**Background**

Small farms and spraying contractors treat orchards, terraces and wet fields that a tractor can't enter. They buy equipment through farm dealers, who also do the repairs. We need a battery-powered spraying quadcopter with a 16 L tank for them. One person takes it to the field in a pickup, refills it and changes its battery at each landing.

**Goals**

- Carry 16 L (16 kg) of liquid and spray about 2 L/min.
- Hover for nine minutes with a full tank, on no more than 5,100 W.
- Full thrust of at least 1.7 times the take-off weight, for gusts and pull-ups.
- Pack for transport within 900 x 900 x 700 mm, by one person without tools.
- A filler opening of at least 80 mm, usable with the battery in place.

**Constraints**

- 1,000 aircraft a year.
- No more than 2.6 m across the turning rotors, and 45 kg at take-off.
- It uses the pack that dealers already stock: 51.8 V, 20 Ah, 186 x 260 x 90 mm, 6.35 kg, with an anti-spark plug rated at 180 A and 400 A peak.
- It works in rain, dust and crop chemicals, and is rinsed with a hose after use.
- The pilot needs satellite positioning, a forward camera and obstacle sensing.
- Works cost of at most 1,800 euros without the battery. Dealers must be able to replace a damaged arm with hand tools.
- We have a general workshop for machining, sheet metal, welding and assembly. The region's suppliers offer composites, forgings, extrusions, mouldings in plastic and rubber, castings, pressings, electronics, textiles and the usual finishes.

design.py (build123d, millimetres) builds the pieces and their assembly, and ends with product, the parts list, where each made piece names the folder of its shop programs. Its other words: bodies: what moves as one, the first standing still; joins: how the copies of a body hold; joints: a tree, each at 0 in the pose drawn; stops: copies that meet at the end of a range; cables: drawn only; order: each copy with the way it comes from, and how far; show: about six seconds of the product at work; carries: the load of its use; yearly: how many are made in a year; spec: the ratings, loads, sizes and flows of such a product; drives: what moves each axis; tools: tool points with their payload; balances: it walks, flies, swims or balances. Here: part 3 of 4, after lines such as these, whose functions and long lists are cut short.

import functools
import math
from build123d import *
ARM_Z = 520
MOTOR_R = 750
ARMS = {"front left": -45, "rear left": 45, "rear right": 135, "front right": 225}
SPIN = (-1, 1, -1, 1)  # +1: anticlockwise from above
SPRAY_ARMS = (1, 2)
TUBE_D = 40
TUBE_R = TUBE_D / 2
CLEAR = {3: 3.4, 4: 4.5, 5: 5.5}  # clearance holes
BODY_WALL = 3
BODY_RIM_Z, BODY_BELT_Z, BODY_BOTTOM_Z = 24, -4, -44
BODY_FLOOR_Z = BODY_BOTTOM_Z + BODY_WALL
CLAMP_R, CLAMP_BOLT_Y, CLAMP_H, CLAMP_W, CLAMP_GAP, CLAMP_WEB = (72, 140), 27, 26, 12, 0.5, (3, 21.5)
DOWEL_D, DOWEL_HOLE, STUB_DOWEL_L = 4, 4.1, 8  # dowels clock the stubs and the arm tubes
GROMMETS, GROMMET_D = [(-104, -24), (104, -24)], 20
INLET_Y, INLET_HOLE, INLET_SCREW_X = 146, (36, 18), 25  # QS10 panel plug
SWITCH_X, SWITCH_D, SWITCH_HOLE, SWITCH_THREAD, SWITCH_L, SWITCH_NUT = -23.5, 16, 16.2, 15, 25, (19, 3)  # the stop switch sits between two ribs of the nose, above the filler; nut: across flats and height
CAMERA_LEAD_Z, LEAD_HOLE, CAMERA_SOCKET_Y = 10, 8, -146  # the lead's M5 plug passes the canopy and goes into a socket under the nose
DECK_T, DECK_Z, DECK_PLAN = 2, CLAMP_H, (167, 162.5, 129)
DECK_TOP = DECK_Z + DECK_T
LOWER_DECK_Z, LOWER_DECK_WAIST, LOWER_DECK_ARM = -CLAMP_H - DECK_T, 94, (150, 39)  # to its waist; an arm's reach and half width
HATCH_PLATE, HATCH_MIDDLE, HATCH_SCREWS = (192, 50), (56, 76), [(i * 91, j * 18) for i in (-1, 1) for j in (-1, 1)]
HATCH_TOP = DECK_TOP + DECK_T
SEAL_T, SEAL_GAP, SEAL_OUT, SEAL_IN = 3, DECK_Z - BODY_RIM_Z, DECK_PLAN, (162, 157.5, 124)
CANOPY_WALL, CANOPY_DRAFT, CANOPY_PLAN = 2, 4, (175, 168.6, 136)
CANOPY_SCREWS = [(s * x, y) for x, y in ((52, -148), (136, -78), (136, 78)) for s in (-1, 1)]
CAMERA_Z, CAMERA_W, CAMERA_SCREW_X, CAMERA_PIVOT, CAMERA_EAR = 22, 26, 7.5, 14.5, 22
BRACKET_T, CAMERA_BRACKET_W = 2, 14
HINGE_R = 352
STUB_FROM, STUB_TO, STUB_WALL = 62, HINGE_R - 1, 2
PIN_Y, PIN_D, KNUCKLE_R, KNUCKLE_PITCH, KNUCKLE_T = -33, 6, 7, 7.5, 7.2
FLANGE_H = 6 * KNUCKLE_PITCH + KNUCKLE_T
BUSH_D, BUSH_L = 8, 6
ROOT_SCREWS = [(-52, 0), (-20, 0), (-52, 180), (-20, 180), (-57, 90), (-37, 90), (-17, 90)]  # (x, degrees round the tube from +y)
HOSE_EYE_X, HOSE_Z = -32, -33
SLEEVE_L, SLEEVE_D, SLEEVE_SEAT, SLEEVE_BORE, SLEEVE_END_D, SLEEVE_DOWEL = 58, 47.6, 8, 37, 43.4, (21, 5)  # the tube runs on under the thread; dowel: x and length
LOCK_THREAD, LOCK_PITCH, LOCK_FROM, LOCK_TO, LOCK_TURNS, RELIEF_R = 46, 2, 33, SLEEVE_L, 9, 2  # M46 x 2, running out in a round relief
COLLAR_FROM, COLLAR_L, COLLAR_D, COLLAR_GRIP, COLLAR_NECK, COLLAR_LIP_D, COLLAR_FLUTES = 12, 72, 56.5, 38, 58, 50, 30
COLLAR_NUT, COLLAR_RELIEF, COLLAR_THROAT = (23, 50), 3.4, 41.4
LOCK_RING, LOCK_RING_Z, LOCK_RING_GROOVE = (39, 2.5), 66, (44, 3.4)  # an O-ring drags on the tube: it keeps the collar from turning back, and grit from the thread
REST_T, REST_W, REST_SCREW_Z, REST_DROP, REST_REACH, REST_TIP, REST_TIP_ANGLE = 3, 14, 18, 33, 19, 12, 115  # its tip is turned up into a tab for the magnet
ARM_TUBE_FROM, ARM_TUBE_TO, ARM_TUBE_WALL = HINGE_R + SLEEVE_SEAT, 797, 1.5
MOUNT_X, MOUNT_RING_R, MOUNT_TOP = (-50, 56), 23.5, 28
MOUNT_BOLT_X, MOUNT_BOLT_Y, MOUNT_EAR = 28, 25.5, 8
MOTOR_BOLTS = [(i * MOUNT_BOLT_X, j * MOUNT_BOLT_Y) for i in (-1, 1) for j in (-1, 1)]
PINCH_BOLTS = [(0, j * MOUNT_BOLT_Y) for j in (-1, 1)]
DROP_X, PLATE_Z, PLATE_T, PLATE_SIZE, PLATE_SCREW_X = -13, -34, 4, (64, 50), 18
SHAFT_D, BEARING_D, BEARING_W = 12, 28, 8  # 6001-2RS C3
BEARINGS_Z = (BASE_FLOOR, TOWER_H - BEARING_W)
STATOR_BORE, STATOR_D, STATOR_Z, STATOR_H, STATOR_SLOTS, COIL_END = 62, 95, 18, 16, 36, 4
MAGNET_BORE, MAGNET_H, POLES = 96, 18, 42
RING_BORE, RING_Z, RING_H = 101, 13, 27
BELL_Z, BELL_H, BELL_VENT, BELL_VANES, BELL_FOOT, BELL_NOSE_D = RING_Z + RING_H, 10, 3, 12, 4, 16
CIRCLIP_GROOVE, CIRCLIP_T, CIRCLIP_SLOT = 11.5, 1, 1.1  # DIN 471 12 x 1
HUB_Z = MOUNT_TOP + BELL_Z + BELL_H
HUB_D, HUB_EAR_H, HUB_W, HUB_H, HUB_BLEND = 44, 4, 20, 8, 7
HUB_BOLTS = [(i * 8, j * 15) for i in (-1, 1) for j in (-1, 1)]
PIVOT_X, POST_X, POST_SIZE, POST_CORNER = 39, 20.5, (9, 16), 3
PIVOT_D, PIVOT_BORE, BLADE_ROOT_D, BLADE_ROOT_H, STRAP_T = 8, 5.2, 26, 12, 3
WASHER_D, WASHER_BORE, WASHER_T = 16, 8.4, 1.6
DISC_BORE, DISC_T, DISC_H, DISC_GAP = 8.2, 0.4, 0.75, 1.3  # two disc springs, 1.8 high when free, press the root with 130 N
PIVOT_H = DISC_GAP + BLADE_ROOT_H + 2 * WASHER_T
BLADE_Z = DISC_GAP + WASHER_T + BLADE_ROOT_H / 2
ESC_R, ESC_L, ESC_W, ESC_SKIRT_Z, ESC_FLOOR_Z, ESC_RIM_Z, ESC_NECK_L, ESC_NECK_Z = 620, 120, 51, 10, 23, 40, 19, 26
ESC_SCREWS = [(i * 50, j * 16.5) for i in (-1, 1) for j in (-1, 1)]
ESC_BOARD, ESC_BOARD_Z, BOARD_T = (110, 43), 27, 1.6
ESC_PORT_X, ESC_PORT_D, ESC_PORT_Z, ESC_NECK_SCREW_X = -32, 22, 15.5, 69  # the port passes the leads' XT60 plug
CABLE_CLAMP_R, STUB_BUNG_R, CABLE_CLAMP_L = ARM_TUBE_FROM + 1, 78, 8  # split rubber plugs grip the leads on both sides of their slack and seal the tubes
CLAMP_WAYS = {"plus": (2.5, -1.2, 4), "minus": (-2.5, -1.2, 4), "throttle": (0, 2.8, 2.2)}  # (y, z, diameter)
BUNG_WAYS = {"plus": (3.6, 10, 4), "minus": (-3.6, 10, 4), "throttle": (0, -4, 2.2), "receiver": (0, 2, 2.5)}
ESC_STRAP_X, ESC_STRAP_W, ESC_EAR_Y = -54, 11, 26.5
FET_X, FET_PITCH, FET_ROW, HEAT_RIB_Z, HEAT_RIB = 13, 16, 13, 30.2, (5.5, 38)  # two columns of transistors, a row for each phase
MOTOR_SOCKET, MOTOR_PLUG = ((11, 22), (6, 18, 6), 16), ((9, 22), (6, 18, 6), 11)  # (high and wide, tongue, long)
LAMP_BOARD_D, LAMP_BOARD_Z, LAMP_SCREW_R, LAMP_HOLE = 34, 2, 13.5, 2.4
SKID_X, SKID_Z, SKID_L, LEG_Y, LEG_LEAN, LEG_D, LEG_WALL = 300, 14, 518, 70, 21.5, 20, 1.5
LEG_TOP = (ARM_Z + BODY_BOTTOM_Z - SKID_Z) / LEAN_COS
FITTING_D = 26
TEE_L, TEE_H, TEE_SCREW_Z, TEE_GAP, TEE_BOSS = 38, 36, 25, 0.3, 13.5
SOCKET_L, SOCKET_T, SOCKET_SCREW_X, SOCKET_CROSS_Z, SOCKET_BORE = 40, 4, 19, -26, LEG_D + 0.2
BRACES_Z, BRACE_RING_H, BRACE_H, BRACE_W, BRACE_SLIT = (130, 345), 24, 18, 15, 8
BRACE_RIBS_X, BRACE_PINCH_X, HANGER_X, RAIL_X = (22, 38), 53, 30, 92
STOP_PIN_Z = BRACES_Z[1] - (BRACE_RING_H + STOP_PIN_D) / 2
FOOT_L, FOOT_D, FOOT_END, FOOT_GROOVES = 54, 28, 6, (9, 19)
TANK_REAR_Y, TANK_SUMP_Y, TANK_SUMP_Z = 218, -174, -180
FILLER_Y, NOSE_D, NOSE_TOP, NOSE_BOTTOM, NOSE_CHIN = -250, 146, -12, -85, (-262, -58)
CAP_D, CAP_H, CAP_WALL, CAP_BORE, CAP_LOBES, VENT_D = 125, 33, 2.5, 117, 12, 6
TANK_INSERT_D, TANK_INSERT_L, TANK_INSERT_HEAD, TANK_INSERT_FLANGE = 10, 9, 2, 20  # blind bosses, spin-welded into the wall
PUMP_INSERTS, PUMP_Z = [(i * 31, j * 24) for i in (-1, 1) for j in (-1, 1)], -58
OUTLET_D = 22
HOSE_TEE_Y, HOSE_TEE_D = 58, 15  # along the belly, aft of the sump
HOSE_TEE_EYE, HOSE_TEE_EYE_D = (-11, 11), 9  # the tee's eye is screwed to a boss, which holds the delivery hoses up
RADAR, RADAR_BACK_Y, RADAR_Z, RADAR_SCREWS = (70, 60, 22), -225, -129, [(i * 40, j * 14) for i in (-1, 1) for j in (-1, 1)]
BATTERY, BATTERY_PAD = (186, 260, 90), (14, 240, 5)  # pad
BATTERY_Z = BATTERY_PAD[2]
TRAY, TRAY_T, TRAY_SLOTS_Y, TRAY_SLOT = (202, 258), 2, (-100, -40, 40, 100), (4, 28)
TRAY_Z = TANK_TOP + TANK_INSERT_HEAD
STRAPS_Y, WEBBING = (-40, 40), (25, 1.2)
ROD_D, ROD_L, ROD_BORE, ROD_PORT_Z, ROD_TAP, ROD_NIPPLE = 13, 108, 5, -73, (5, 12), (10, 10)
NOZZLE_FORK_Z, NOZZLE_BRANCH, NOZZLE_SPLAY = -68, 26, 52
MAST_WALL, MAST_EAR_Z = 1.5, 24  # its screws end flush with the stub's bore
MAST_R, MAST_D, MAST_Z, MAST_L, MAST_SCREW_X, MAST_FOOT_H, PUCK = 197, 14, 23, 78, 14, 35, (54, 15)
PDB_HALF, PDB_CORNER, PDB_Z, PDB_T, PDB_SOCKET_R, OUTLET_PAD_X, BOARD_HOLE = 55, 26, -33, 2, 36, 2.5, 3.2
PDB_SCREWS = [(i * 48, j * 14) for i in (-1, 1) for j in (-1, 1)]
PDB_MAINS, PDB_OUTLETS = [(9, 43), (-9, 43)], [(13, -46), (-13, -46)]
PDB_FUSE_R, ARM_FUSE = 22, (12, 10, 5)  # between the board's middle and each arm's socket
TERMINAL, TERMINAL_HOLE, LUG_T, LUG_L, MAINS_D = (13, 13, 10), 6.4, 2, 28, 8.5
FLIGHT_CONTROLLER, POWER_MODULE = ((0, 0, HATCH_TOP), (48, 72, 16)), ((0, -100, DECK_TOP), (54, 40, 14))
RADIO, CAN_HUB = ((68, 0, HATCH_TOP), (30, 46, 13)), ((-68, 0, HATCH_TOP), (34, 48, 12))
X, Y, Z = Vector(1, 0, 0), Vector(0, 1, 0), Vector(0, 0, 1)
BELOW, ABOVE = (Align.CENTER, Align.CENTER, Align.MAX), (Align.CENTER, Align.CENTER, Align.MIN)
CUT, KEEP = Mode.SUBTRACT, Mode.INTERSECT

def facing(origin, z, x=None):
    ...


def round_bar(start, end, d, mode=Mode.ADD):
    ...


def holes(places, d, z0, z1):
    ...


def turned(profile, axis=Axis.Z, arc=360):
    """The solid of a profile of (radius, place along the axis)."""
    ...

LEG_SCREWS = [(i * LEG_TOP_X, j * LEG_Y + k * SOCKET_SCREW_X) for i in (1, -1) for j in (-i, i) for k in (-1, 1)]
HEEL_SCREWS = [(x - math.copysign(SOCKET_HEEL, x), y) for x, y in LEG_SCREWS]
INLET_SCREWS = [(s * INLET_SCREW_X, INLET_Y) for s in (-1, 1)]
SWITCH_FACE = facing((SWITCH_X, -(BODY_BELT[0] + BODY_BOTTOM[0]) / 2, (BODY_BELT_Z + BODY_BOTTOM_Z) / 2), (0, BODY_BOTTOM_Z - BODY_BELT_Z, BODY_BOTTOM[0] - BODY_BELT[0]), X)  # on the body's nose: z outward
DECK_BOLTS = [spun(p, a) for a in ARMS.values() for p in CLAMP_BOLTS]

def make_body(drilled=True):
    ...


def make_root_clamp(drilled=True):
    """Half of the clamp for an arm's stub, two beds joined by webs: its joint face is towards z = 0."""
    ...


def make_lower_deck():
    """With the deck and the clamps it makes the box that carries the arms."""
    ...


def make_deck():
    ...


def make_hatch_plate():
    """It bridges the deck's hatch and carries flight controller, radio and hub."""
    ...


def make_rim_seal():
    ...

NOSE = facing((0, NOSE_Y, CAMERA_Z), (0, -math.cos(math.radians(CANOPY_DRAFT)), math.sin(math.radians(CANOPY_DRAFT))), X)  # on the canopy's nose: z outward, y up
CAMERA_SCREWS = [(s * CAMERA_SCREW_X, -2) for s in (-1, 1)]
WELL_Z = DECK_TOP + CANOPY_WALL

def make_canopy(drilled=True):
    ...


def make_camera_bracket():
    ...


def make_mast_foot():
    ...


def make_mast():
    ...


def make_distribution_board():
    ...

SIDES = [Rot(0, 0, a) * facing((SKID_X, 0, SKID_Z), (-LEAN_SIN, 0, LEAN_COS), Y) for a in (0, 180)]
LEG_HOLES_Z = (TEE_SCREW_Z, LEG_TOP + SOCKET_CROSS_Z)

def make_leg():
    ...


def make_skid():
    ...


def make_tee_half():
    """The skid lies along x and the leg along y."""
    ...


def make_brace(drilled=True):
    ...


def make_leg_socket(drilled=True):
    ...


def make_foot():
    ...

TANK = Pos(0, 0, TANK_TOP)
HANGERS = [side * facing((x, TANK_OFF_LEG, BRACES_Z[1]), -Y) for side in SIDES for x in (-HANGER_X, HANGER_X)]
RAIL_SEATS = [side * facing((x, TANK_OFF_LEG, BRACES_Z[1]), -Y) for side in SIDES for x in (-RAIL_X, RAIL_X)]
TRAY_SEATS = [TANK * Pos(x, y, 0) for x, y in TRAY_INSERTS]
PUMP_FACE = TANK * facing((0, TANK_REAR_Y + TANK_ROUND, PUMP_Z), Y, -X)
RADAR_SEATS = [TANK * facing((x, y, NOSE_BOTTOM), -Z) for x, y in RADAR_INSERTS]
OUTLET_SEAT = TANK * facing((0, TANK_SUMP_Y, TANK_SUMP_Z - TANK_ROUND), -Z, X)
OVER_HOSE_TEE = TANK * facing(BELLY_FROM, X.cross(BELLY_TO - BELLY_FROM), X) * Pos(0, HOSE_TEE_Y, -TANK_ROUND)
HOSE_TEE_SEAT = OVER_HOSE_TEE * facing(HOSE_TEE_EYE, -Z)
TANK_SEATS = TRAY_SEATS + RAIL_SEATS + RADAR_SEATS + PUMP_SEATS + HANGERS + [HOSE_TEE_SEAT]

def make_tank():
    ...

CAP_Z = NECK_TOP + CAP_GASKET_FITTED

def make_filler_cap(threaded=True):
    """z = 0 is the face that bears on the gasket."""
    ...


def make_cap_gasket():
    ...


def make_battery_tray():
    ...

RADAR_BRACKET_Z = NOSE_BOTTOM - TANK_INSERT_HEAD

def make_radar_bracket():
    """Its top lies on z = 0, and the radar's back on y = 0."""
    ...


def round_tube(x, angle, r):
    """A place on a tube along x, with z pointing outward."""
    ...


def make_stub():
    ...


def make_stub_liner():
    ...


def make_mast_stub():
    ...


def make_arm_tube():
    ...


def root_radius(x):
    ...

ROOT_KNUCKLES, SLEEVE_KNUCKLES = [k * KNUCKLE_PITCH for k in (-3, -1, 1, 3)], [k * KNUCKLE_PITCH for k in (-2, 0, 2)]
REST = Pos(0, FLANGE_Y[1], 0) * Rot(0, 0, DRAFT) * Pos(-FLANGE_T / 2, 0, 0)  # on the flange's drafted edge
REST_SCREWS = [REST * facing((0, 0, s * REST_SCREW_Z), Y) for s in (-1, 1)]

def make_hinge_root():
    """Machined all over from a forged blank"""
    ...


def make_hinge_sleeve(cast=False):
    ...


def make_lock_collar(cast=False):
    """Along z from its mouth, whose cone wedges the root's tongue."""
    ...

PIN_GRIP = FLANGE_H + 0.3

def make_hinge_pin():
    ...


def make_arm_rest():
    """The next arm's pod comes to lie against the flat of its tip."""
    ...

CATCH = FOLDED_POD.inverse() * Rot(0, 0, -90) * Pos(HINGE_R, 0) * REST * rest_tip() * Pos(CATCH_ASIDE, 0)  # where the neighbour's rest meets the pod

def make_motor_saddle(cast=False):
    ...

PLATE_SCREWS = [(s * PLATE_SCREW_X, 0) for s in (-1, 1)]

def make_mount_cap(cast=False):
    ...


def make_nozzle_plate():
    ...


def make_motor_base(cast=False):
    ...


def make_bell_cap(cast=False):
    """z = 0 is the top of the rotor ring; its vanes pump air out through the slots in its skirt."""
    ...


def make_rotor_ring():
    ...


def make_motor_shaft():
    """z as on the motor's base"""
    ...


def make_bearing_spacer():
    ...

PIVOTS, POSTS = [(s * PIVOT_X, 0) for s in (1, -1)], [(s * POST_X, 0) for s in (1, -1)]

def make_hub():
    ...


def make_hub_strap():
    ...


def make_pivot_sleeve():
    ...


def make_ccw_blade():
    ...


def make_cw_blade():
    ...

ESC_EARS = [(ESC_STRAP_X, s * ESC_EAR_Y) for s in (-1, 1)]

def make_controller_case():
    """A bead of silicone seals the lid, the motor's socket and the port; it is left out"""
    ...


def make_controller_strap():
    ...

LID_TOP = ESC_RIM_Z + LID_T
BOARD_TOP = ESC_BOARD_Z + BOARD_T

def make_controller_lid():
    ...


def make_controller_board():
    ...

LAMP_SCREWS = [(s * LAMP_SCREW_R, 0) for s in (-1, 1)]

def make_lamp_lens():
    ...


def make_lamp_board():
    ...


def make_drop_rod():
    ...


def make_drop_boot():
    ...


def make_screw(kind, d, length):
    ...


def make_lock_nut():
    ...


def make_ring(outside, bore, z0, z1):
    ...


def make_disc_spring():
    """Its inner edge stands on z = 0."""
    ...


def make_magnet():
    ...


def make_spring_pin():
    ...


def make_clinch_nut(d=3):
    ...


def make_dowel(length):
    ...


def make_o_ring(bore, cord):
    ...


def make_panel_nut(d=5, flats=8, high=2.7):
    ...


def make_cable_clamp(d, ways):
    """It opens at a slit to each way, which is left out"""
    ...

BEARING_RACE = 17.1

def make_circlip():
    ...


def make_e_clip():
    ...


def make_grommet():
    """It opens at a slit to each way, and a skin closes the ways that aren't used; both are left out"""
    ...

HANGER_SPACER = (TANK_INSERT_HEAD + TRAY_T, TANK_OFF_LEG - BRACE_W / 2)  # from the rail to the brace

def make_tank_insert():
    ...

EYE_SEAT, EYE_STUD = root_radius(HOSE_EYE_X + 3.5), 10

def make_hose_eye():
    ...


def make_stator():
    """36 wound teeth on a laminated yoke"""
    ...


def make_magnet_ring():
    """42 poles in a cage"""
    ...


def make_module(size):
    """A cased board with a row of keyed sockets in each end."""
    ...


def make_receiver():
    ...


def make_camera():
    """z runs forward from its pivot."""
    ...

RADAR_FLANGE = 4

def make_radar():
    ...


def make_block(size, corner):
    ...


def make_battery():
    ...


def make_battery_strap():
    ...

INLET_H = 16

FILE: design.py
def make_inlet():
    """QS10 panel half: its flange and gasket lie under the floor."""
    w, l = INLET_HOLE
    with BuildPart() as inlet:
        with BuildSketch():
            RectangleRounded(2 * INLET_SCREW_X + 10, l + 4, 3)
        extrude(amount=-6)
        with BuildSketch():
            RectangleRounded(w - 0.6, l - 0.6, 2)
        extrude(amount=INLET_H)
        with Locations((0, 0, -6)):
            Box(w - 4, l - 4, 10, align=ABOVE, mode=CUT)
        holes([(x, 0) for x, y in INLET_SCREWS], 3, -6, 0)
    return inlet.part


PLUG_GRIP = 0.06


def make_plug(size, tongue, high):
    """A keyed plug: its tongue goes down into the socket."""
    with BuildPart() as plug:
        Box(*size, high, align=ABOVE)
        chamfer(plug.edges().filter_by(Axis.Z).group_by(Axis.X)[-1], size[1] / 4)
        Box(tongue[0] + PLUG_GRIP, tongue[1] + PLUG_GRIP, tongue[2], align=BELOW)
    return plug.part


XT60, XT30 = ((15.6, 8.2), (12, 5, 7), 15), ((10.2, 5.2), (7.5, 3, 5), 10)


def make_socket(size, tongue, high):
    with BuildPart() as socket:
        Box(*size, high, align=ABOVE)
        with Locations((0, 0, high)):
            Box(*tongue, align=BELOW, mode=CUT)
    return socket.part


def make_terminal():
    with BuildPart() as terminal:
        Box(*TERMINAL, align=ABOVE)
        Cylinder(TERMINAL_HOLE / 2 - 0.05, PDB_T, align=BELOW)
        holes([(0, 0)], 5, 0, TERMINAL[2])
    return terminal.part


def make_lug():
    """Its barrel points to +y."""
    with BuildPart() as lug:
        with BuildSketch():
            with Locations((0, 4)):
                SlotOverall(20, 12, rotation=90)
        extrude(amount=LUG_T)
        round_bar((0, 11, MAINS_D / 2), (0, LUG_L, MAINS_D / 2), MAINS_D - 0.4)
        holes([(0, 0)], CLEAR[5], 0, LUG_T)
    return lug.part


CAMERA_SOCKET_FLANGE, CAMERA_SOCKET_L, CAMERA_COUPLING, CAMERA_PLUG_D, CAMERA_PLUG_H, CAMERA_PLUG_L = 4, 9, 3, 6.5, 4.5, 8


def make_camera_socket():
    with BuildPart() as socket:
        round_bar((0, 0, -CAMERA_SOCKET_FLANGE), (0, 0, 0), 9)
        round_bar((0, 0, 0), (0, 0, CAMERA_SOCKET_L), 5)
        holes([(0, 0)], 5, -CAMERA_SOCKET_FLANGE, CAMERA_COUPLING - CAMERA_SOCKET_FLANGE + 0.5)
    return socket.part


def make_camera_plug():
    """Angled: its lead leaves towards -y. Its coupling screw turns on its body; they are one piece here"""
    with BuildPart() as plug:
        round_bar((0, 0, -CAMERA_PLUG_H - 2.5), (0, 0, 0), CAMERA_PLUG_D)
        round_bar((0, 0, -CAMERA_PLUG_H), (0, -CAMERA_PLUG_L, -CAMERA_PLUG_H), 4.5)
        round_bar((0, 0, 0), (0, 0, CAMERA_COUPLING), 5)
    return plug.part


def make_stop_switch():
    """Its bezel lies on the nose, and z points out of it."""
    with BuildPart() as switch:
        round_bar((0, 0, -SWITCH_THREAD), (0, 0, 0), SWITCH_D)
        round_bar((0, 0, -SWITCH_L), (0, 0, -SWITCH_THREAD), SWITCH_D - 2)
        round_bar((0, 0, 0), (0, 0, 2), 20)
        round_bar((0, 0, 2), (0, 0, 5), 13)
    return switch.part


PUMP_AXIS_Z, PUMP_FOOT, PUMP_PORT_Y, PUMP_PORT_X = 28, 4, -48, 42
HOSE_D, SUCTION_D, HOSE_GRIP, HOSE_BORE, HOSE_SQUEEZE = 8, 12, 14, {8: 5.5, 12: 9}, 0.08


def make_pump():
    """123 x 76 x 52; y runs up its shaft"""
    with BuildPart() as pump:
        with BuildSketch():
            RectangleRounded(76, 62, 5)
        extrude(amount=PUMP_FOOT)
        Box(24, 56, 10, align=ABOVE)
        round_bar((0, -20, PUMP_AXIS_Z), (0, 55, PUMP_AXIS_Z), 46)
        with Locations((0, -44, PUMP_AXIS_Z)):
            Box(48, 48, 46)
        for s, d in ((-1, SUCTION_D), (1, HOSE_D)):
            round_bar((0, PUMP_PORT_Y, PUMP_AXIS_Z), (s * PUMP_PORT_X, PUMP_PORT_Y, PUMP_AXIS_Z), d + 6)
            round_bar((s * (PUMP_PORT_X - HOSE_GRIP), PUMP_PORT_Y, PUMP_AXIS_Z), (s * PUMP_PORT_X, PUMP_PORT_Y, PUMP_AXIS_Z), d - HOSE_SQUEEZE, CUT)
        round_bar((-PUMP_PORT_X, PUMP_PORT_Y, PUMP_AXIS_Z), (PUMP_PORT_X, PUMP_PORT_Y, PUMP_AXIS_Z), 6.5, CUT)
        round_bar((0, -32, PUMP_AXIS_Z), (0, 55, PUMP_AXIS_Z), 6.1, CUT)
        round_bar((0, 0, PUMP_AXIS_Z), (0, 40, PUMP_AXIS_Z), 27, CUT)
        round_bar((0, -30, PUMP_AXIS_Z), (0, -20, PUMP_AXIS_Z), 22, CUT)
        holes(PUMP_INSERTS, CLEAR[4], 0, PUMP_FOOT)
    return pump.part


def make_pump_rotor():
    with BuildPart() as rotor:
        round_bar((0, -31.9, 0), (0, 49.9, 0), 6)
        round_bar((0, 1, 0), (0, 39, 0), 26)
        round_bar((1.5, -29, 0), (1.5, -21, 0), 16)  # eccentric
    return rotor.part


OUTLET_FLANGE, G38, ELBOW_DROP, ELBOW_REACH = 3, 16.66, 16, 24


def make_outlet():
    """Bulkhead bush G3/8; its strainer stands in the sump."""
    r = OUTLET_D / 2
    with BuildPart() as outlet:
        add(turned([(0, -26), (r - 2, -26), (r - 2, -7), (r, -7), (r, 0), (r + 3, 0), (r + 3, OUTLET_FLANGE), (G38 / 2, OUTLET_FLANGE), (G38 / 2, -6.5), (r - 3, -6.5), (r - 3, -25), (0, -25)]))
        for a in (0, 60, 120):
            add(Solid.make_box(2 * r, 4, 15, Plane((-r, -2, -23))).rotate(Axis.Z, a), mode=CUT)
    return outlet.part


def make_elbow():
    with BuildPart() as elbow:
        round_bar((0, 0, -8), (0, 0, 0), G38)
        round_bar((0, 0, 0), (0, 0, ELBOW_DROP), 21)
        with Locations((0, 0, ELBOW_DROP)):
            Sphere(10.4)
        round_bar((0, 0, ELBOW_DROP), (ELBOW_REACH, 0, ELBOW_DROP), 19)
        round_bar((0, 0, -8), (0, 0, ELBOW_DROP + 4), 10, CUT)
        round_bar((0, 0, ELBOW_DROP), (ELBOW_REACH, 0, ELBOW_DROP), SUCTION_D - HOSE_SQUEEZE, CUT)
    return elbow.part


TEE_REACH, UNION_REACH, METER_REACH = 30, 22, 42


RELEASE_L, RELEASE_STEM = 4, (10, 6)


def push_in_socket(mouth):
    round_bar(mouth.position, (mouth * Pos(0, 0, -HOSE_GRIP)).position, HOSE_D - HOSE_SQUEEZE, CUT)
    round_bar(mouth.position, (mouth * Pos(0, 0, -RELEASE_STEM[1])).position, RELEASE_STEM[0], CUT)


def make_release_collar():
    """The collet of a push-in fitting: its jaws bite the tube until it is pressed."""
    (stem, deep), jaws = RELEASE_STEM, (HOSE_D - HOSE_SQUEEZE) / 2
    with BuildPart() as collar:
        add(turned([(jaws, -deep), (stem / 2, -deep), (stem / 2, 0), (7, 0), (7, RELEASE_L), (jaws, RELEASE_L)]))
    return collar.part


TEE_MOUTHS = [facing(way * TEE_REACH, way) for way in (X, -X, Y)]
UNION_MOUTHS = [facing(way * UNION_REACH, way) for way in (-Z, Z)]


def make_hose_tee():
    ends = [mouth.position for mouth in TEE_MOUTHS]
    with BuildPart() as tee:
        round_bar(ends[0], ends[1], HOSE_TEE_D)
        round_bar((0, 0, 0), ends[2], 14.5)
        with Locations(HOSE_TEE_EYE):
            Cylinder(HOSE_TEE_EYE_D / 2, HOSE_TEE_D)
            Hole(CLEAR[4] / 2)
        round_bar(ends[0], ends[1], 6.5, CUT)
        round_bar((0, 0, 0), ends[2], 6, CUT)
        for mouth in TEE_MOUTHS:
            push_in_socket(mouth)
    return tee.part


def make_hose_union():
    with BuildPart() as union:
        Cylinder(7.5, 2 * UNION_REACH)
        Hole(3)
        for mouth in UNION_MOUTHS:
            push_in_socket(mouth)
    return union.part


def make_flow_meter():
    with BuildPart() as meter:
        round_bar((0, -METER_REACH, 0), (0, METER_REACH, 0), 14)
        for s in (-1, 1):
            round_bar((0, s * (METER_REACH - 14), 0), (0, s * METER_REACH, 0), 18)
        round_bar((0, 0, -20), (0, 0, 4), 36)
        round_bar((0, 0, -12), (0, 0, -7.5), 42)
        round_bar((0, -METER_REACH, 0), (0, METER_REACH, 0), SUCTION_D - HOSE_SQUEEZE, CUT)
    return meter.part


def make_hose(d, ends, via, **rest):
    """It is pushed into the fittings at its ends, whose z points out of their mouths."""
    a, b = (Plane(end).offset(2) for end in ends)
    path = Edge.make_spline([a.origin, *map(Vector, via), b.origin], tangents=(a.z_dir, -b.z_dir), scale=False)
    with BuildPart() as hose:
        with BuildSketch(a) as section:
            Circle(d / 2)
        with BuildSketch(a) as bore:
            Circle(HOSE_BORE[d] / 2)
        outside, inside = (Solid.sweep(sketch.face(), path) for sketch in (section.sketch, bore.sketch))
        add(outside)
        add(inside, mode=CUT)
        for end in (a, b):
            add(Location(end) * make_ring(d, HOSE_BORE[d], -HOSE_GRIP - 2, 0))
    return hose.part


def make_vent():
    with BuildPart() as vent:
        add(turned([(0.75, -1.5), (5, -1.5), (5, 0), (VENT_D / 2, 0), (VENT_D / 2, CAP_WALL), (9, CAP_WALL), (8, CAP_WALL + 2), (0.75, CAP_WALL + 2.5)]))
    return vent.part


INLET_FITTING_L, INLET_FITTING_THREAD, INLET_FITTING_OUT = 20, 4, 18
INLET_MOUTH = facing((INLET_FITTING_L, 0, INLET_FITTING_OUT), X)


def make_drop_fitting():
    """Swivel elbow. Its parallel thread is set in sealant, as it has no flat to seat on."""
    long, stem, out = INLET_FITTING_L, INLET_FITTING_THREAD, INLET_FITTING_OUT
    with BuildPart() as fitting:
        add(turned([(0, -stem), (2.5, -stem), (2.5, 0), (4.5, 0), (4.5, out), (0, out)]))
        with BuildSketch():
            RegularPolygon(5, 6, major_radius=False)
        extrude(amount=4)
        add(INLET_MOUTH * turned([(0, -long - 6), (4, -long - 6), (6.5, -long - 3), (6.5, -3), (5, -3), (5, -1.5), (6, -1.5), (6, 0), (0, 0)]))
        round_bar((0, 0, -stem), (0, 0, out), 2.5, CUT)
        round_bar((-2, 0, out), (long, 0, out), 4, CUT)
        round_bar((long - HOSE_GRIP, 0, out), (long, 0, out), HOSE_D, CUT)
    return fitting.part


NOZZLE_ENDS = [Pos(0, 0, NOZZLE_FORK_Z) * Rot(0, s * (180 - NOZZLE_SPLAY), 0) * Pos(0, 0, NOZZLE_BRANCH) for s in (-1, 1)]

def make_nozzle_body():
    """Twin nozzle body with its anti-drip valve towards +y."""
    fork = (0, 0, NOZZLE_FORK_Z)
    with BuildPart() as nozzle:
        add(turned([(0, 0), (9.5, 0), (9.5, -27), (6.5, -29), (6.5, -40), (11, -40), (13.5, -43), (13.5, -57), (8.5, -59), (8.5, NOZZLE_FORK_Z - 4), (0, NOZZLE_FORK_Z - 4)]))
        round_bar((0, 0, -15), (0, 14, -15), 17)
        round_bar((0, 13, -15), (0, 25, -15), 26)
        with Locations((0, 0, -50)):
            Box(33, 5, 12)
        for end in NOZZLE_ENDS:
            round_bar(fork, end.position, 14)
        holes([(0, 0)], ROD_NIPPLE[0], -ROD_NIPPLE[1] - 1, 0)
        holes([(0, 0)], 6, NOZZLE_FORK_Z - 1, 0)
        for end in NOZZLE_ENDS:
            round_bar(fork, end.position, 4.5, CUT)
    return nozzle.part


NOZZLE_TIP = 14


def make_nozzle_cap():
    with BuildPart() as cap:
        add(turned([(7, -5), (12, -5), (12, 8), (10, 11), (5, 11), (4, NOZZLE_TIP), (0.75, NOZZLE_TIP), (0.75, NOZZLE_TIP - 2), (2.25, NOZZLE_TIP - 3), (2.25, 0), (7, 0)]))
        with Locations((13.5, 0, 2), (-13.5, 0, 2)):
            Box(6, 3, 13)
    return cap.part


PAD_T = 1  # squeezed to 0.6 on the transistors' metal tops


def make_thermal_pad():
    with BuildPart() as pad:
        Box(FET_PITCH + 6, HEAT_RIB[1], PAD_T, align=BELOW)
    return pad.part


# Where the copies stand

CENTRE = Pos(0, 0, ARM_Z)
ARM = [CENTRE * Rot(0, 0, a) for a in ARMS.values()]
HINGE = [arm * Pos(HINGE_R, 0, 0) for arm in ARM]
POD = [arm * Pos(MOTOR_R, 0, 0) for arm in ARM]
MOTOR = [pod * Pos(0, 0, MOUNT_TOP) for pod in POD]
HUB = [pod * Pos(0, 0, HUB_Z) * Rot(0, 0, 90) for pod in POD]
PIVOT = [hub * Rot(0, 0, a) * Pos(PIVOT_X, 0, HUB_H) for hub in HUB for a in (0, 180)]
ESC = [arm * Pos(ESC_R, 0, 0) for arm in ARM]
LAMP = [pod * facing((MOUNT_X[1], 0, 0), X, Y) for pod in POD]
DROP = [POD[k] * Pos(DROP_X, 0, PLATE_Z - PLATE_T) for k in SPRAY_ARMS]
NOZZLE = [Pos(drop.position) * Pos(0, 0, -ROD_L) for drop in DROP]
LEG = [side * Pos(x, 0, 0) for side in SIDES for x in (-LEG_Y, LEG_Y)]
BRACE = [side * Pos(0, 0, z) for side in SIDES for z in BRACES_Z]
FLIP = Rot(180, 0, 0)
CAP = TANK * Pos(0, FILLER_Y, CAP_Z)
PUMP = PUMP_FACE * Pos(0, 0, TANK_INSERT_HEAD)
RADAR_AT = TANK * facing((0, RADAR_BACK_Y, RADAR_Z), -Y, X)
CAMERA = CENTRE * NOSE * Pos(0, 0, CAMERA_PIVOT) * Rot(15, 0, 0)
MAST = ARM[0] * Pos(MAST_R, 0, 0)
PDB = CENTRE * Pos(0, 0, PDB_Z)
ARM_SOCKETS = [arm * Pos(PDB_SOCKET_R, 0, PDB_Z + PDB_T) * Rot(0, 0, 90) for arm in ARM]
OUTLET_SOCKETS = [PDB * Pos(x, y, PDB_T) for x, y in PDB_OUTLETS]
INLET = CENTRE * Pos(0, INLET_Y, BODY_BOTTOM_Z)
TERMINALS = [PDB * Pos(x, y, PDB_T) for x, y in PDB_MAINS]
CAMERA_SOCKET = CENTRE * Pos(0, CAMERA_SOCKET_Y, BODY_BOTTOM_Z)
MOTOR_SOCKETS = [esc * facing((ESC_L / 2 - MOTOR_SOCKET[2], 0, BOARD_TOP + MOTOR_SOCKET[0][0] / 2), X, Z) for esc in ESC]
COLLAR = [hinge * facing((COLLAR_FROM, 0, 0), X, Y) for hinge in HINGE]
ELBOW = OUTLET_SEAT * Pos(0, 0, OUTLET_FLANGE) * Rot(0, 0, -25)
METER = Pos(85, -46, 182) * Rot(8, 0, -6)
HOSE_TEE = OVER_HOSE_TEE * Pos(0, 0, -TANK_INSERT_HEAD - HOSE_TEE_D / 2)
UNIONS = [facing((s * 127, 10, 228), (s * 0.25, 1, 0.2)) for s in (1, -1)]
DROP_INLETS = [drop * facing((-ROD_D / 2, 0, ROD_PORT_Z), -X, Z) for drop in DROP]
TEE_ENDS = [HOSE_TEE * mouth for mouth in TEE_MOUTHS]
UNION_ENDS = [union * mouth for union in UNIONS for mouth in UNION_MOUTHS]
PUMP_IN, PUMP_OUT = [PUMP * facing((s * PUMP_PORT_X, PUMP_PORT_Y, PUMP_AXIS_Z), s * X) for s in (-1, 1)]
METER_IN, METER_OUT = [METER * facing(s * Y * METER_REACH, s * Y) for s in (-1, 1)]
HOSES = {"Sump hose": {"d": SUCTION_D, "ends": (ELBOW * facing((ELBOW_REACH, 0, ELBOW_DROP), X), METER_IN), "via": [], "between": ("Outlet elbow-1", "Flow meter-1")},
         "Suction hose": {"d": SUCTION_D, "ends": (METER_OUT, PUMP_IN), "via": [(106, 140, 212), (102, TANK_REAR_Y + 8, 236)], "between": ("Flow meter-1", "Pump-1")},
         "Delivery hose": {"d": HOSE_D, "ends": (PUMP_OUT, TEE_ENDS[2]), "via": [(-86, TANK_REAR_Y, 222), (-44, 70, 188)], "between": ("Pump-1", "Hose tee-1")},
         **{name: {"d": HOSE_D, "ends": (TEE_ENDS[k], UNION_ENDS[2 * k]), "via": [(s * 90, -78, 207)], "between": ("Hose tee-1", f"Hose union-{k + 1}")}
            for k, (name, s) in enumerate((("Left hose", 1), ("Right hose", -1)))}}


def across(place, reach):
    """A screw's and its nut's place on the outer and inner side of a fitting."""
    return place * facing((0, -reach, 0), -Y), place * facing((0, reach, 0), Y)


TEE_FIXINGS = [across(leg * Pos(0, 0, z), TEE_BOSS) for leg in LEG for z in (0, TEE_SCREW_Z)]
SOCKET_FIXINGS = [across(leg * Pos(0, 0, LEG_HOLES_Z[1]), FITTING_D / 2 + 0.07) for leg in LEG]
PINCH_FIXINGS = [across(brace * Pos(s * BRACE_PINCH_X, 0, 0), BRACE_W / 2) for brace in BRACE for s in (-1, 1)]


def on(places, points, z, turn=Pos()):
    return [place * Pos(x, y, z) * turn for place in places for x, y in points]


def module_at(module):
    return CENTRE * Pos(*module[0])


def copies(piece, places):
    return [place * piece for place in places]


if __name__ == "__main__":
    assembly = Compound(children=[
        CENTRE * make_body(),  # Body-1
        CENTRE * make_canopy(),  # Canopy-1
        CENTRE * Pos(0, 0, DECK_Z) * make_deck(),  # Deck-1
        *copies(make_rim_seal(), [CENTRE * Pos(0, 0, z) for z in (DECK_Z - SEAL_T, DECK_TOP)]),  # Rim seal
        CENTRE * Pos(0, 0, DECK_TOP) * make_hatch_plate(),  # Hatch plate-1
        *copies(make_screw("ISO4762", 3, 6), on([CENTRE], HATCH_SCREWS, HATCH_TOP)),  # Hatch screw
        *copies(make_root_clamp(), [arm * turn for turn in (FLIP, Pos()) for arm in ARM]),  # Root clamp
        *copies(make_dowel(STUB_DOWEL_L), on(ARM, [(CLAMP_R[0], 0)], CLAMP_H - STUB_DOWEL_L)),  # Stub dowel
        CENTRE * Pos(0, 0, LOWER_DECK_Z) * make_lower_deck(),  # Lower deck-1
        *copies(make_clinch_nut(4), on([CENTRE], DECK_BOLTS, LOWER_DECK_Z, FLIP) + on([CENTRE], HEEL_SCREWS, -CLAMP_H)),  # Deck nut
        *copies(make_screw("ISO4762", 4, 60), on([CENTRE], DECK_BOLTS, DECK_TOP)),  # Deck bolt
        *copies(make_clinch_nut(), on([CENTRE], CANOPY_SCREWS + HATCH_SCREWS, DECK_Z, FLIP) + on([CENTRE * NOSE], CAMERA_SCREWS, BRACKET_T) + on([RADAR_AT], RADAR_SCREWS, -BRACKET_T, FLIP)),  # Clinch nut
        *copies(make_screw("ISO4762", 3, 8), on([CENTRE], CANOPY_SCREWS, WELL_Z)),  # Canopy screw
        *copies(make_grommet(), on([CENTRE], GROMMETS, BODY_BOTTOM_Z)),  # Grommet
        PDB * make_distribution_board(),  # Distribution board-1
        *copies(make_screw("TAPPING", 2.9, 9.5), on([PDB], PDB_SCREWS, PDB_T)),  # Board screw
        *copies(make_terminal(), TERMINALS),  # Mains terminal
        *copies(make_lug(), on(TERMINALS, [(0, 0)], TERMINAL[2])),  # Mains lug
        *copies(make_screw("ISO7380", 5, 10), on(TERMINALS, [(0, 0)], TERMINAL[2] + LUG_T)),  # Lug screw
        *copies(make_block(ARM_FUSE, 0.5), on(ARM, [(PDB_FUSE_R, 0)], PDB_Z + PDB_T)),  # Arm fuse
        *copies(make_socket(*XT60), ARM_SOCKETS),  # Arm socket
        *copies(make_plug(*XT60), on(ARM_SOCKETS, [(0, 0)], XT60[2])),  # Arm plug
        *copies(make_socket(*XT30), OUTLET_SOCKETS),  # Outlet socket
        *copies(make_plug(*XT30), on(OUTLET_SOCKETS, [(0, 0)], XT30[2])),  # Outlet plug
        INLET * make_inlet(),  # Power inlet-1
        INLET * Pos(0, 0, -6) * FLIP * make_plug(INLET_HOLE, (INLET_HOLE[0] - 4, INLET_HOLE[1] - 4, 10), 22),  # Battery plug-1
        *copies(make_screw("ISO7380", 3, 8), on([CENTRE], INLET_SCREWS, BODY_FLOOR_Z)),  # Inlet screw
        module_at(FLIGHT_CONTROLLER) * make_module(FLIGHT_CONTROLLER[1]),  # Flight controller-1
        module_at(POWER_MODULE) * make_module(POWER_MODULE[1]),  # Power module-1
        module_at(RADIO) * make_module(RADIO[1]),  # Radio-1
        module_at(CAN_HUB) * make_module(CAN_HUB[1]),  # CAN hub-1
        CENTRE * NOSE * make_camera_bracket(),  # Camera bracket-1
        CAMERA * make_camera(),  # Camera-1
        CAMERA_SOCKET * make_camera_socket(),  # Camera socket-1
        CAMERA_SOCKET * Pos(0, 0, BODY_WALL) * make_panel_nut(),  # Panel nut-1
        CENTRE * SWITCH_FACE * make_stop_switch(),  # Stop switch-1
        CENTRE * SWITCH_FACE * Pos(0, 0, -BODY_WALL) * FLIP * make_panel_nut(SWITCH_D, *SWITCH_NUT),  # Switch nut-1
        CAMERA_SOCKET * Pos(0, 0, -CAMERA_SOCKET_FLANGE) * make_camera_plug(),  # Camera plug-1
        *copies(make_screw("ISO7380", 3, 6), [*on([CENTRE * NOSE], CAMERA_SCREWS, -CANOPY_WALL, FLIP), *[CAMERA * facing(s * X * (CAMERA_W / 2 + BRACKET_T), s * X) for s in (-1, 1)]]),  # Camera screw
        MAST * make_mast_foot(),  # Mast foot-1
        MAST * Pos(0, 0, MAST_Z) * make_mast(),  # Mast-1
        MAST * Pos(0, 0, MAST_Z + MAST_L) * make_receiver(),  # Satellite receiver-1
        *copies(make_screw("ISO7380", 3, 6), on([MAST], [(s * MAST_SCREW_X, 0) for s in (-1, 1)], MAST_EAR_Z)),  # Mast screw
        ARM[0] * make_mast_stub(),  # Mast stub-1
        *copies(make_stub(), ARM[1:]),  # Stub
        *copies(make_stub_liner(), HINGE),  # Stub liner
        *copies(make_cable_clamp(TUBE_D - 2 * STUB_WALL, BUNG_WAYS), [arm * facing((STUB_BUNG_R, 0, 0), X, Y) for arm in ARM]),  # Stub bung
        *copies(make_hinge_root(), HINGE),  # Hinge root
        *copies(make_screw("ISO7380", 4, 10), [hinge * round_tube(x, a, root_radius(x + 3.8)) for hinge in HINGE for x, a in ROOT_SCREWS]),  # Root screw
        *copies(make_hose_eye(), [hinge * round_tube(HOSE_EYE_X, 270, EYE_SEAT) for hinge in HINGE]),  # Hose eye
        *copies(make_arm_rest(), [hinge * REST for hinge in HINGE]),  # Arm rest
        *copies(make_screw("ISO7380", 3, 10), [hinge * seat * Pos(0, 0, REST_T) for hinge in HINGE for seat in REST_SCREWS]),  # Rest screw
        *copies(make_hinge_pin(), on(HINGE, [(0, PIN_Y)], FLANGE_H / 2)),  # Hinge pin
        *copies(make_e_clip(), on(HINGE, [(0, PIN_Y)], FLANGE_H / 2 - PIN_GRIP - 0.72)),  # Pin clip
        *copies(make_hinge_sleeve(), HINGE),  # Hinge sleeve
        *copies(make_ring(BUSH_D, PIN_D, 0, BUSH_L), [hinge * Pos(0, PIN_Y, z - BUSH_L / 2) for hinge in HINGE for z in SLEEVE_KNUCKLES]),  # Hinge bush
        *copies(make_lock_collar(), COLLAR),  # Lock collar
        *copies(make_o_ring(*LOCK_RING), on(COLLAR, [(0, 0)], LOCK_RING_Z)),  # Collar ring
        *copies(make_dowel(SLEEVE_DOWEL[1]), [hinge * round_tube(SLEEVE_DOWEL[0], 180, TUBE_R - ARM_TUBE_WALL - 0.1) for hinge in HINGE]),  # Sleeve dowel
        *copies(make_arm_tube(), ARM),  # Arm tube
        *copies(make_cable_clamp(TUBE_D - 2 * ARM_TUBE_WALL, CLAMP_WAYS), [arm * facing((CABLE_CLAMP_R, 0, 0), X, Y) for arm in ARM]),  # Cable clamp
        *copies(make_controller_case(), ESC),  # Controller case
        *copies(make_controller_board(), on(ESC, [(0, 0)], ESC_BOARD_Z)),  # Controller board
        *copies(make_socket(*MOTOR_SOCKET), MOTOR_SOCKETS),  # Motor socket
        *copies(make_plug(*MOTOR_PLUG), on(MOTOR_SOCKETS, [(0, 0)], MOTOR_SOCKET[2])),  # Motor plug
        *copies(make_thermal_pad(), on(ESC, [(FET_X, 0)], HEAT_RIB_Z)),  # Thermal pad
        *copies(make_controller_lid(), ESC),  # Controller lid
        *copies(make_screw("TAPPING", 2.9, 25), on(ESC, ESC_SCREWS, LID_TOP)),  # Lid screw
        *copies(make_controller_strap(), on(ESC, [(ESC_STRAP_X, 0)], 0)),  # Controller strap
        *copies(make_screw("TAPPING", 2.9, 19), on(ESC, ESC_EARS, 0, FLIP)),  # Strap screw
        *copies(make_screw("TAPPING", 2.9, 9.5), on(ESC, [(ESC_NECK_SCREW_X, 0)], ESC_NECK_Z - 2)),  # Neck screw
        *copies(make_motor_saddle(), POD),  # Motor saddle
        *copies(make_mount_cap(), POD),  # Mount cap
        *copies(make_magnet(), [pod * CATCH for pod in POD]),  # Catch magnet
        *copies(make_screw("ISO4762", 4, 20), on(POD, PINCH_BOLTS, -MOUNT_EAR, FLIP)),  # Mount screw
        *copies(make_screw("ISO4762", 4, 45), on(POD, MOTOR_BOLTS, -MOUNT_EAR, FLIP)),  # Motor bolt
        *copies(make_nozzle_plate(), on(POD, [(DROP_X, 0)], PLATE_Z - PLATE_T)),  # Nozzle plate
        *copies(make_screw("ISO7380", 4, 12), on(POD, [(DROP_X + x, y) for x, y in PLATE_SCREWS], PLATE_Z - PLATE_T, FLIP)),  # Plate screw
        *copies(make_lamp_lens(), LAMP),  # Lamp lens
        *copies(make_lamp_board(), on(LAMP, [(0, 0)], LAMP_BOARD_Z)),  # Lamp board
        *copies(make_screw("TAPPING", 2.2, 6.5), on(LAMP, LAMP_SCREWS, LAMP_BOARD_Z, FLIP)),  # Lamp screw
        *copies(make_motor_base(), MOTOR),  # Motor base
        *copies(make_stator(), on(MOTOR, [(0, 0)], STATOR_Z)),  # Stator
        *copies(make_ring(BEARING_D, BEARING_RACE + 0.2, 0, BEARING_W), [motor * Pos(0, 0, z) for motor in MOTOR for z in BEARINGS_Z]),  # Bearing outer ring
        *copies(make_ring(BEARING_RACE, SHAFT_D, 0, BEARING_W), [motor * Pos(0, 0, z) for motor in MOTOR for z in BEARINGS_Z]),  # Bearing inner ring
        *copies(make_motor_shaft(), MOTOR),  # Motor shaft
        *copies(make_bearing_spacer(), on(MOTOR, [(0, 0)], BEARINGS_Z[0] + BEARING_W)),  # Bearing spacer
        *copies(make_circlip(), on(MOTOR, [(0, 0)], BEARINGS_Z[0] - CIRCLIP_T - 0.03)),  # Shaft circlip
        *copies(make_rotor_ring(), on(MOTOR, [(0, 0)], RING_Z)),  # Rotor ring
        *copies(make_magnet_ring(), on(MOTOR, [(0, 0)], STATOR_Z + (STATOR_H - MAGNET_H) / 2)),  # Magnet ring
        *copies(make_bell_cap(), on(HUB, [(0, 0)], -BELL_H)),  # Bell cap
        *copies(make_hub(), HUB),  # Hub
        *copies(make_screw("ISO4762", 4, 12), on(HUB, HUB_BOLTS, HUB_EAR_H)),  # Hub screw
        *copies(make_hub_strap(), on(HUB, [(0, 0)], HUB_H + PIVOT_H)),  # Hub strap
        *copies(make_screw("ISO7380", 4, 10), on(HUB, POSTS, HUB_H + PIVOT_H + STRAP_T)),  # Post screw
        *copies(make_pivot_sleeve(), PIVOT),  # Pivot sleeve
        *copies(make_disc_spring(), [pivot * Pos(0, 0, DISC_GAP / 2) * turn for pivot in PIVOT for turn in (FLIP, Pos())]),  # Disc spring
        *copies(make_ring(WASHER_D, WASHER_BORE, 0, WASHER_T), [pivot * Pos(0, 0, z) for pivot in PIVOT for z in (DISC_GAP, PIVOT_H - WASHER_T)]),  # Blade washer
        *copies(make_screw("ISO7380", 5, 25), on(PIVOT, [(0, 0)], PIVOT_H + STRAP_T)),  # Pivot screw
        *copies(make_cw_blade(), [pivot * Pos(0, 0, BLADE_Z) for k, pivot in enumerate(PIVOT) if SPIN[k // 2] < 0]),  # CW blade
        *copies(make_ccw_blade(), [pivot * Pos(0, 0, BLADE_Z) for k, pivot in enumerate(PIVOT) if SPIN[k // 2] > 0]),  # CCW blade
        *copies(make_drop_rod(), DROP),  # Drop rod
        *copies(make_screw("ISO7380", 5, 12), on(DROP, [(0, 0)], PLATE_T)),  # Drop screw
        *copies(make_drop_boot(), DROP),  # Drop boot
        *copies(make_drop_fitting(), DROP_INLETS),  # Drop fitting
        *copies(make_nozzle_body(), NOZZLE),  # Nozzle body
        *copies(make_nozzle_cap(), [nozzle * end for nozzle in NOZZLE for end in NOZZLE_ENDS]),  # Nozzle cap
        *copies(make_leg(), LEG),  # Leg
        *copies(make_skid(), SIDES),  # Skid
        *copies(make_foot(), [side * facing(s * X * (SKID_L / 2 + FOOT_END), -s * X) for side in SIDES for s in (-1, 1)]),  # Foot
        *copies(make_tee_half(), [leg * facing((0, 0, 0), s * Y, -s * X) for leg in LEG for s in (1, -1)]),  # Tee half
        *copies(make_brace(), BRACE),  # Brace
        *copies(make_leg_socket(), on(LEG, [(0, 0)], LEG_TOP)),  # Leg socket
        *copies(make_screw("ISO7380", 4, 35), [screw for screw, nut in TEE_FIXINGS]),  # Tee screw
        *copies(make_lock_nut(), [nut for screw, nut in TEE_FIXINGS]),  # Tee nut
        *copies(make_screw("ISO7380", 4, 35), [screw for screw, nut in SOCKET_FIXINGS]),  # Leg screw
        *copies(make_lock_nut(), [nut for screw, nut in SOCKET_FIXINGS]),  # Leg nut
        *copies(make_screw("ISO7380", 4, 20), [screw for screw, nut in PINCH_FIXINGS]),  # Brace screw
        *copies(make_lock_nut(), [nut for screw, nut in PINCH_FIXINGS]),  # Brace nut
        *copies(make_screw("ISO7380", 4, 14), on([CENTRE], LEG_SCREWS, BODY_FLOOR_Z)),  # Socket screw
        *copies(make_lock_nut(), on([CENTRE], LEG_SCREWS, BODY_BOTTOM_Z - SOCKET_T, FLIP)),  # Socket nut
        *copies(make_screw("ISO7380", 4, 25), on([CENTRE], HEEL_SCREWS, BODY_BOTTOM_Z - SOCKET_T, FLIP)),  # Flange screw
        *copies(make_spring_pin(), [leg * facing((0, 0, STOP_PIN_Z), Y, X) for leg in LEG]),  # Stop pin
        TANK * make_tank(),  # Tank-1
        *copies(make_tank_insert(), TANK_SEATS),  # Tank insert
        *copies(make_ring(10, 4.3, *HANGER_SPACER), HANGERS),  # Hanger spacer
        *copies(make_screw("ISO7380", 4, 30), on(HANGERS, [(0, 0)], HANGER_SPACER[1] + BRACE_W)),  # Hanger screw
        CAP * make_filler_cap(),  # Filler cap-1
        CAP * make_cap_gasket(),  # Cap gasket-1
        CAP * make_vent(),  # Cap vent-1
        Pos(0, 0, TRAY_Z) * make_battery_tray(),  # Battery tray-1
        *copies(make_screw("ISO7380", 4, 10), on(TRAY_SEATS + RAIL_SEATS + RADAR_SEATS, [(0, 0)], TANK_INSERT_HEAD + TRAY_T)),  # Tank screw
        *copies(make_block(BATTERY_PAD, 1), [Pos(s * (BATTERY[0] / 2 - 9), 0, TRAY_Z + TRAY_T) for s in (-1, 1)]),  # Battery pad
        Pos(0, 0, TRAY_Z + TRAY_T + BATTERY_Z) * make_battery(),  # Battery-1
        *copies(make_battery_strap(), [Pos(0, y, TRAY_Z) for y in STRAPS_Y]),  # Battery strap
        TANK * Pos(0, RADAR_BACK_Y, RADAR_BRACKET_Z) * make_radar_bracket(),  # Radar bracket-1
        RADAR_AT * make_radar(),  # Radar-1
        *copies(make_screw("ISO7380", 3, 8), on([RADAR_AT], RADAR_SCREWS, RADAR_FLANGE)),  # Radar screw
        PUMP * make_pump(),  # Pump-1
        PUMP * Pos(0, 0, PUMP_AXIS_Z) * make_pump_rotor(),  # Pump rotor-1
        *copies(make_screw("ISO7380", 4, 12), on([PUMP], PUMP_INSERTS, PUMP_FOOT)),  # Pump screw
        OUTLET_SEAT * make_outlet(),  # Tank outlet-1
        ELBOW * make_elbow(),  # Outlet elbow-1
        METER * make_flow_meter(),  # Flow meter-1
        HOSE_TEE * make_hose_tee(),  # Hose tee-1
        *copies(make_release_collar(), TEE_ENDS),  # Tee collar
        HOSE_TEE_SEAT * Pos(0, 0, TANK_INSERT_HEAD + HOSE_TEE_D) * make_screw("ISO7380", 4, 20),  # Fitting screw-1
        *copies(make_hose_union(), UNIONS),  # Hose union
        *copies(make_release_collar(), UNION_ENDS),  # Union collar
        make_hose(**HOSES["Sump hose"]),  # Sump hose-1
        make_hose(**HOSES["Suction hose"]),  # Suction hose-1
        make_hose(**HOSES["Delivery hose"]),  # Delivery hose-1
        make_hose(**HOSES["Left hose"]),  # Left hose-1
        make_hose(**HOSES["Right hose"]),  # Right hose-1
    ])


# The product

def made(name, material, finish, **more):
    return {name: {"folder": name.lower().replace(" ", "_"), "material": material, "finish": finish, **more}}


def unit(name, sold_as, material, finish, grams, **more):
    return {name: {"bought": sold_as, "material": material, "finish": finish, "grams": grams, **more}}


def thread(male, d, pitch, start, end):
    return {"male": male, "d": d, "pitch": pitch, "from": list(start), "to": list(end)}


def of(name, k=0, each=1):
    """The copies of a piece in the k-th of its sets."""
    return [f"{name}-{k * each + i + 1}" for i in range(each)]


def one(name, k=0):
    return f"{name}-{k + 1}"


def where(place, x=0, y=0, z=0):
    return [round(v, 3) for v in (place * Pos(x, y, z)).position]


def way(place, x=0, y=0, z=1):
    return [round(v, 5) for v in (place * Pos(x, y, z)).position - place.position]


ALU, CAST, SHEET, NYLON, STAINLESS = "aluminium 6061-T6", "aluminium A380", "aluminium 5052-H32", "PA6-GF30", "stainless steel 303"
BLACK, ANODISED, PAINTED, CLEAR_HOSE = "black plastic", "black anodised", "black paint", "#e8e8e4 plastic"
WORLD = Pos()
PUMP_SOLD = "diaphragm pump with brushless motor 44 to 61 V 60 W, 5 L/min, 0.35 MPa, IP67, with controller, push-in ports"
MOTOR_SOLD = "frameless outrunner motor 9516, 36N42P, 110 rpm/V, 52 V 3500 W"
TEE_SOLD, UNION_SOLD = "push-in tee with fixing eye, 8 mm tube, 10 bar", "push-in union, 8 mm tube, 10 bar"
SWITCH_SOLD = "latching push switch M16x1, one contact, IP67, with seal and nut"

# Screws that have no lock nut and don't cut their own thread are set with medium threadlocker.
STANDARD = {"Deck bolt": "ISO4762 M4x60", "Deck nut": "CLINCH M4", "Clinch nut": "CLINCH M3", "Canopy screw": "ISO4762 M3x8", "Board screw": "TAPPING 2.9x9.5",
            "Inlet screw": "ISO7380 M3x8", "Camera screw": "ISO7380 M3x6", "Mast screw": "ISO7380 M3x6", "Root screw": "ISO7380 M4x10", "Rest screw": "ISO7380 M3x10",
            "Pin clip": "DIN6799 5", "Lid screw": "TAPPING 2.9x25", "Strap screw": "TAPPING 2.9x19", "Neck screw": "TAPPING 2.9x9.5", "Mount screw": "ISO4762 M4x20",
            "Motor bolt": "ISO4762 M4x45", "Plate screw": "ISO7380 M4x12", "Lamp screw": "TAPPING 2.2x6.5", "Bearing outer ring": "BEARING 6001", "Bearing inner ring": "BEARING 6001",
            "Hub screw": "ISO4762 M4x12", "Post screw": "ISO7380 M4x10", "Pivot screw": "ISO7380 M5x25", "Tee screw": "ISO7380 M4x35", "Tee nut": "ISO10511 M4",
            "Leg screw": "ISO7380 M4x35", "Leg nut": "ISO10511 M4", "Brace screw": "ISO7380 M4x20", "Brace nut": "ISO10511 M4", "Socket screw": "ISO7380 M4x14",
            "Socket nut": "ISO10511 M4", "Hanger screw": "ISO7380 M4x30", "Tank screw": "ISO7380 M4x10", "Radar screw": "ISO7380 M3x8", "Pump screw": "ISO7380 M4x12",
            "Drop screw": "ISO7380 M5x12", "Flange screw": "ISO7380 M4x25", "Hatch screw": "ISO4762 M3x6", "Fitting screw": "ISO7380 M4x20",
            "Stub dowel": "ISO2338 4x8", "Sleeve dowel": "ISO2338 4x5", "Lug screw": "ISO7380 M5x10", "Panel nut": "ISO4035 M5x0.5"}
BLACK_SCREWS = ("Hub screw", "Post screw", "Pivot screw", "Mount screw", "Motor bolt", "Plate screw", "Lid screw", "Strap screw", "Neck screw", "Mast screw")

pieces = {
    **made("Body", NYLON, BLACK), **made("Canopy", "ASA", "#fdcf48 plastic"), **made("Deck", SHEET, ANODISED), **made("Hatch plate", SHEET, ANODISED),
    **made("Lower deck", SHEET, ANODISED), **made("Rim seal", "foam", "black foam"), **made("Bearing spacer", STAINLESS, "stainless steel"),
    **made("Root clamp", CAST, PAINTED), **made("Distribution board", "FR4", "black"), **made("Camera bracket", SHEET, ANODISED),
    **made("Mast foot", NYLON, BLACK), **made("Mast", ALU, ANODISED), **made("Stub", ALU, ANODISED), **made("Mast stub", ALU, ANODISED),
    **made("Stub liner", ALU, "aluminium"), **made("Hinge root", ALU, ANODISED), **made("Arm rest", "structural steel S355", PAINTED), **made("Hinge pin", STAINLESS, "stainless steel"),
    **made("Hinge sleeve", CAST, PAINTED, threads=[thread(True, LOCK_THREAD, LOCK_PITCH, (LOCK_FROM, 0, 0), (LOCK_TO, 0, 0))]),
    **made("Lock collar", CAST, PAINTED, threads=[thread(False, LOCK_THREAD, LOCK_PITCH, (0, 0, COLLAR_NUT[0]), (0, 0, COLLAR_NUT[1]))]),
    **made("Arm tube", ALU, "#38383a anodised"), **made("Controller case", NYLON + " V0", BLACK), **made("Controller board", "FR4", "green"),
    **made("Controller lid", CAST, PAINTED), **made("Controller strap", NYLON, BLACK), **made("Motor saddle", CAST, PAINTED), **made("Mount cap", CAST, PAINTED),
    **made("Nozzle plate", SHEET, ANODISED),
    **made("Lamp lens", "PC", "#2fae72 plastic"), **made("Lamp board", "FR4", "white"), **made("Motor base", CAST, PAINTED),
    **made("Motor shaft", "stainless steel 420", "stainless steel"), **made("Rotor ring", "mild steel S235", PAINTED), **made("Bell cap", CAST, PAINTED),
    **made("Hub", "aluminium 7075-T6", ANODISED), **made("Hub strap", ALU, ANODISED), **made("Pivot sleeve", STAINLESS, "stainless steel"),
    **made("CW blade", NYLON, "#58585a plastic"), **made("CCW blade", NYLON, "#58585a plastic"),
    **made("Drop rod", ALU, ANODISED), **made("Drop boot", "rubber EPDM", "black rubber"),
    **made("Leg", ALU, ANODISED), **made("Skid", ALU, ANODISED), **made("Foot", "rubber EPDM", "black rubber"), **made("Tee half", NYLON, BLACK),
    **made("Brace", NYLON, BLACK), **made("Leg socket", NYLON, BLACK),
    **made("Tank", "HDPE", "white plastic"), **made("Filler cap", "PP", BLACK),
    **made("Cap gasket", "foam", "black foam"), **made("Battery tray", SHEET, ANODISED), **made("Radar bracket", SHEET, ANODISED),
    **{name: {"bought": size, "finish": "blackened stainless steel" if name in BLACK_SCREWS else "stainless steel"} for name, size in STANDARD.items()},
    **unit("Grommet", "split rubber grommet, three ways, for a 20 mm hole in a 3 mm panel", "rubber", "black rubber", 3),
    **unit("Arm fuse", "board fuse 125 A, 75 V DC, solder-in", "ceramic and copper", "white plastic", 2),
    **unit("Stop switch", SWITCH_SOLD, "PA6", "red plastic", 15, threads=[thread(True, SWITCH_D, 1, (0, 0, 0), (0, 0, -SWITCH_THREAD))]),
    **unit("Switch nut", SWITCH_SOLD, "brass", "nickel", 3, threads=[thread(False, SWITCH_D, 1, (0, 0, 0), (0, 0, SWITCH_NUT[1]))]),
    **unit("Arm socket", "XT60 socket, board mount, 60 A, 130 A peak", "PA6", "yellow plastic", 4), **unit("Arm plug", "XT60 plug, 60 A, 130 A peak", "PA6", "yellow plastic", 4),
    **unit("Outlet socket", "XT30 socket, board mount, 30 A", "PA6", "yellow plastic", 1), **unit("Outlet plug", "XT30 plug, 30 A", "PA6", "yellow plastic", 1),
    **unit("Power inlet", "QS10 anti-spark panel connector with flange gasket, 180 A, 400 A peak", "PA6", BLACK, 38, threads=[thread(False, 3, 0.5, (x, 0, 0), (x, 0, -6)) for x, y in INLET_SCREWS]),
    **unit("Mains terminal", "solder-in power terminal M5, 13 x 13, 180 A, 400 A peak", "brass", "tin", 13, threads=[thread(False, 5, 0.8, (0, 0, TERMINAL[2]), (0, 0, 0))]),
    **unit("Mains lug", "tubular crimp lug 16 mm2, M5", "copper", "tin", 7),
    **unit("Motor socket", "keyed motor socket, 3 poles of 4 mm, board mount, 55 A, 110 A peak", "PA6", BLACK, 7), **unit("Motor plug", "keyed motor plug, 3 poles of 4 mm, 55 A, 110 A peak", "PA6", BLACK, 6),
    **unit("Camera socket", "M5 circular panel socket, 4 poles, 1 A, IP67", "brass", "nickel", 2,
           threads=[thread(True, 5, 0.5, (0, 0, 0), (0, 0, CAMERA_SOCKET_L)), thread(False, 5, 0.5, (0, 0, -CAMERA_SOCKET_FLANGE), (0, 0, CAMERA_COUPLING - CAMERA_SOCKET_FLANGE))]),
    **unit("Camera plug", "M5 circular angled plug, 4 poles, 1 A, IP67", "TPU", BLACK, 2, threads=[thread(True, 5, 0.5, (0, 0, 0), (0, 0, CAMERA_COUPLING))]),
    "Collar ring": {"bought": "ORING 39x2.5", "material": "rubber EPDM", "finish": "black rubber"},
    **unit("Battery plug", "QS10 anti-spark plug, 180 A, 400 A peak", "PA6", BLACK, 34),
    **unit("Flight controller", "flight controller for sprayers, 5 V 5 W, with gyros, accelerometers and barometer", "aluminium", ANODISED, 87),
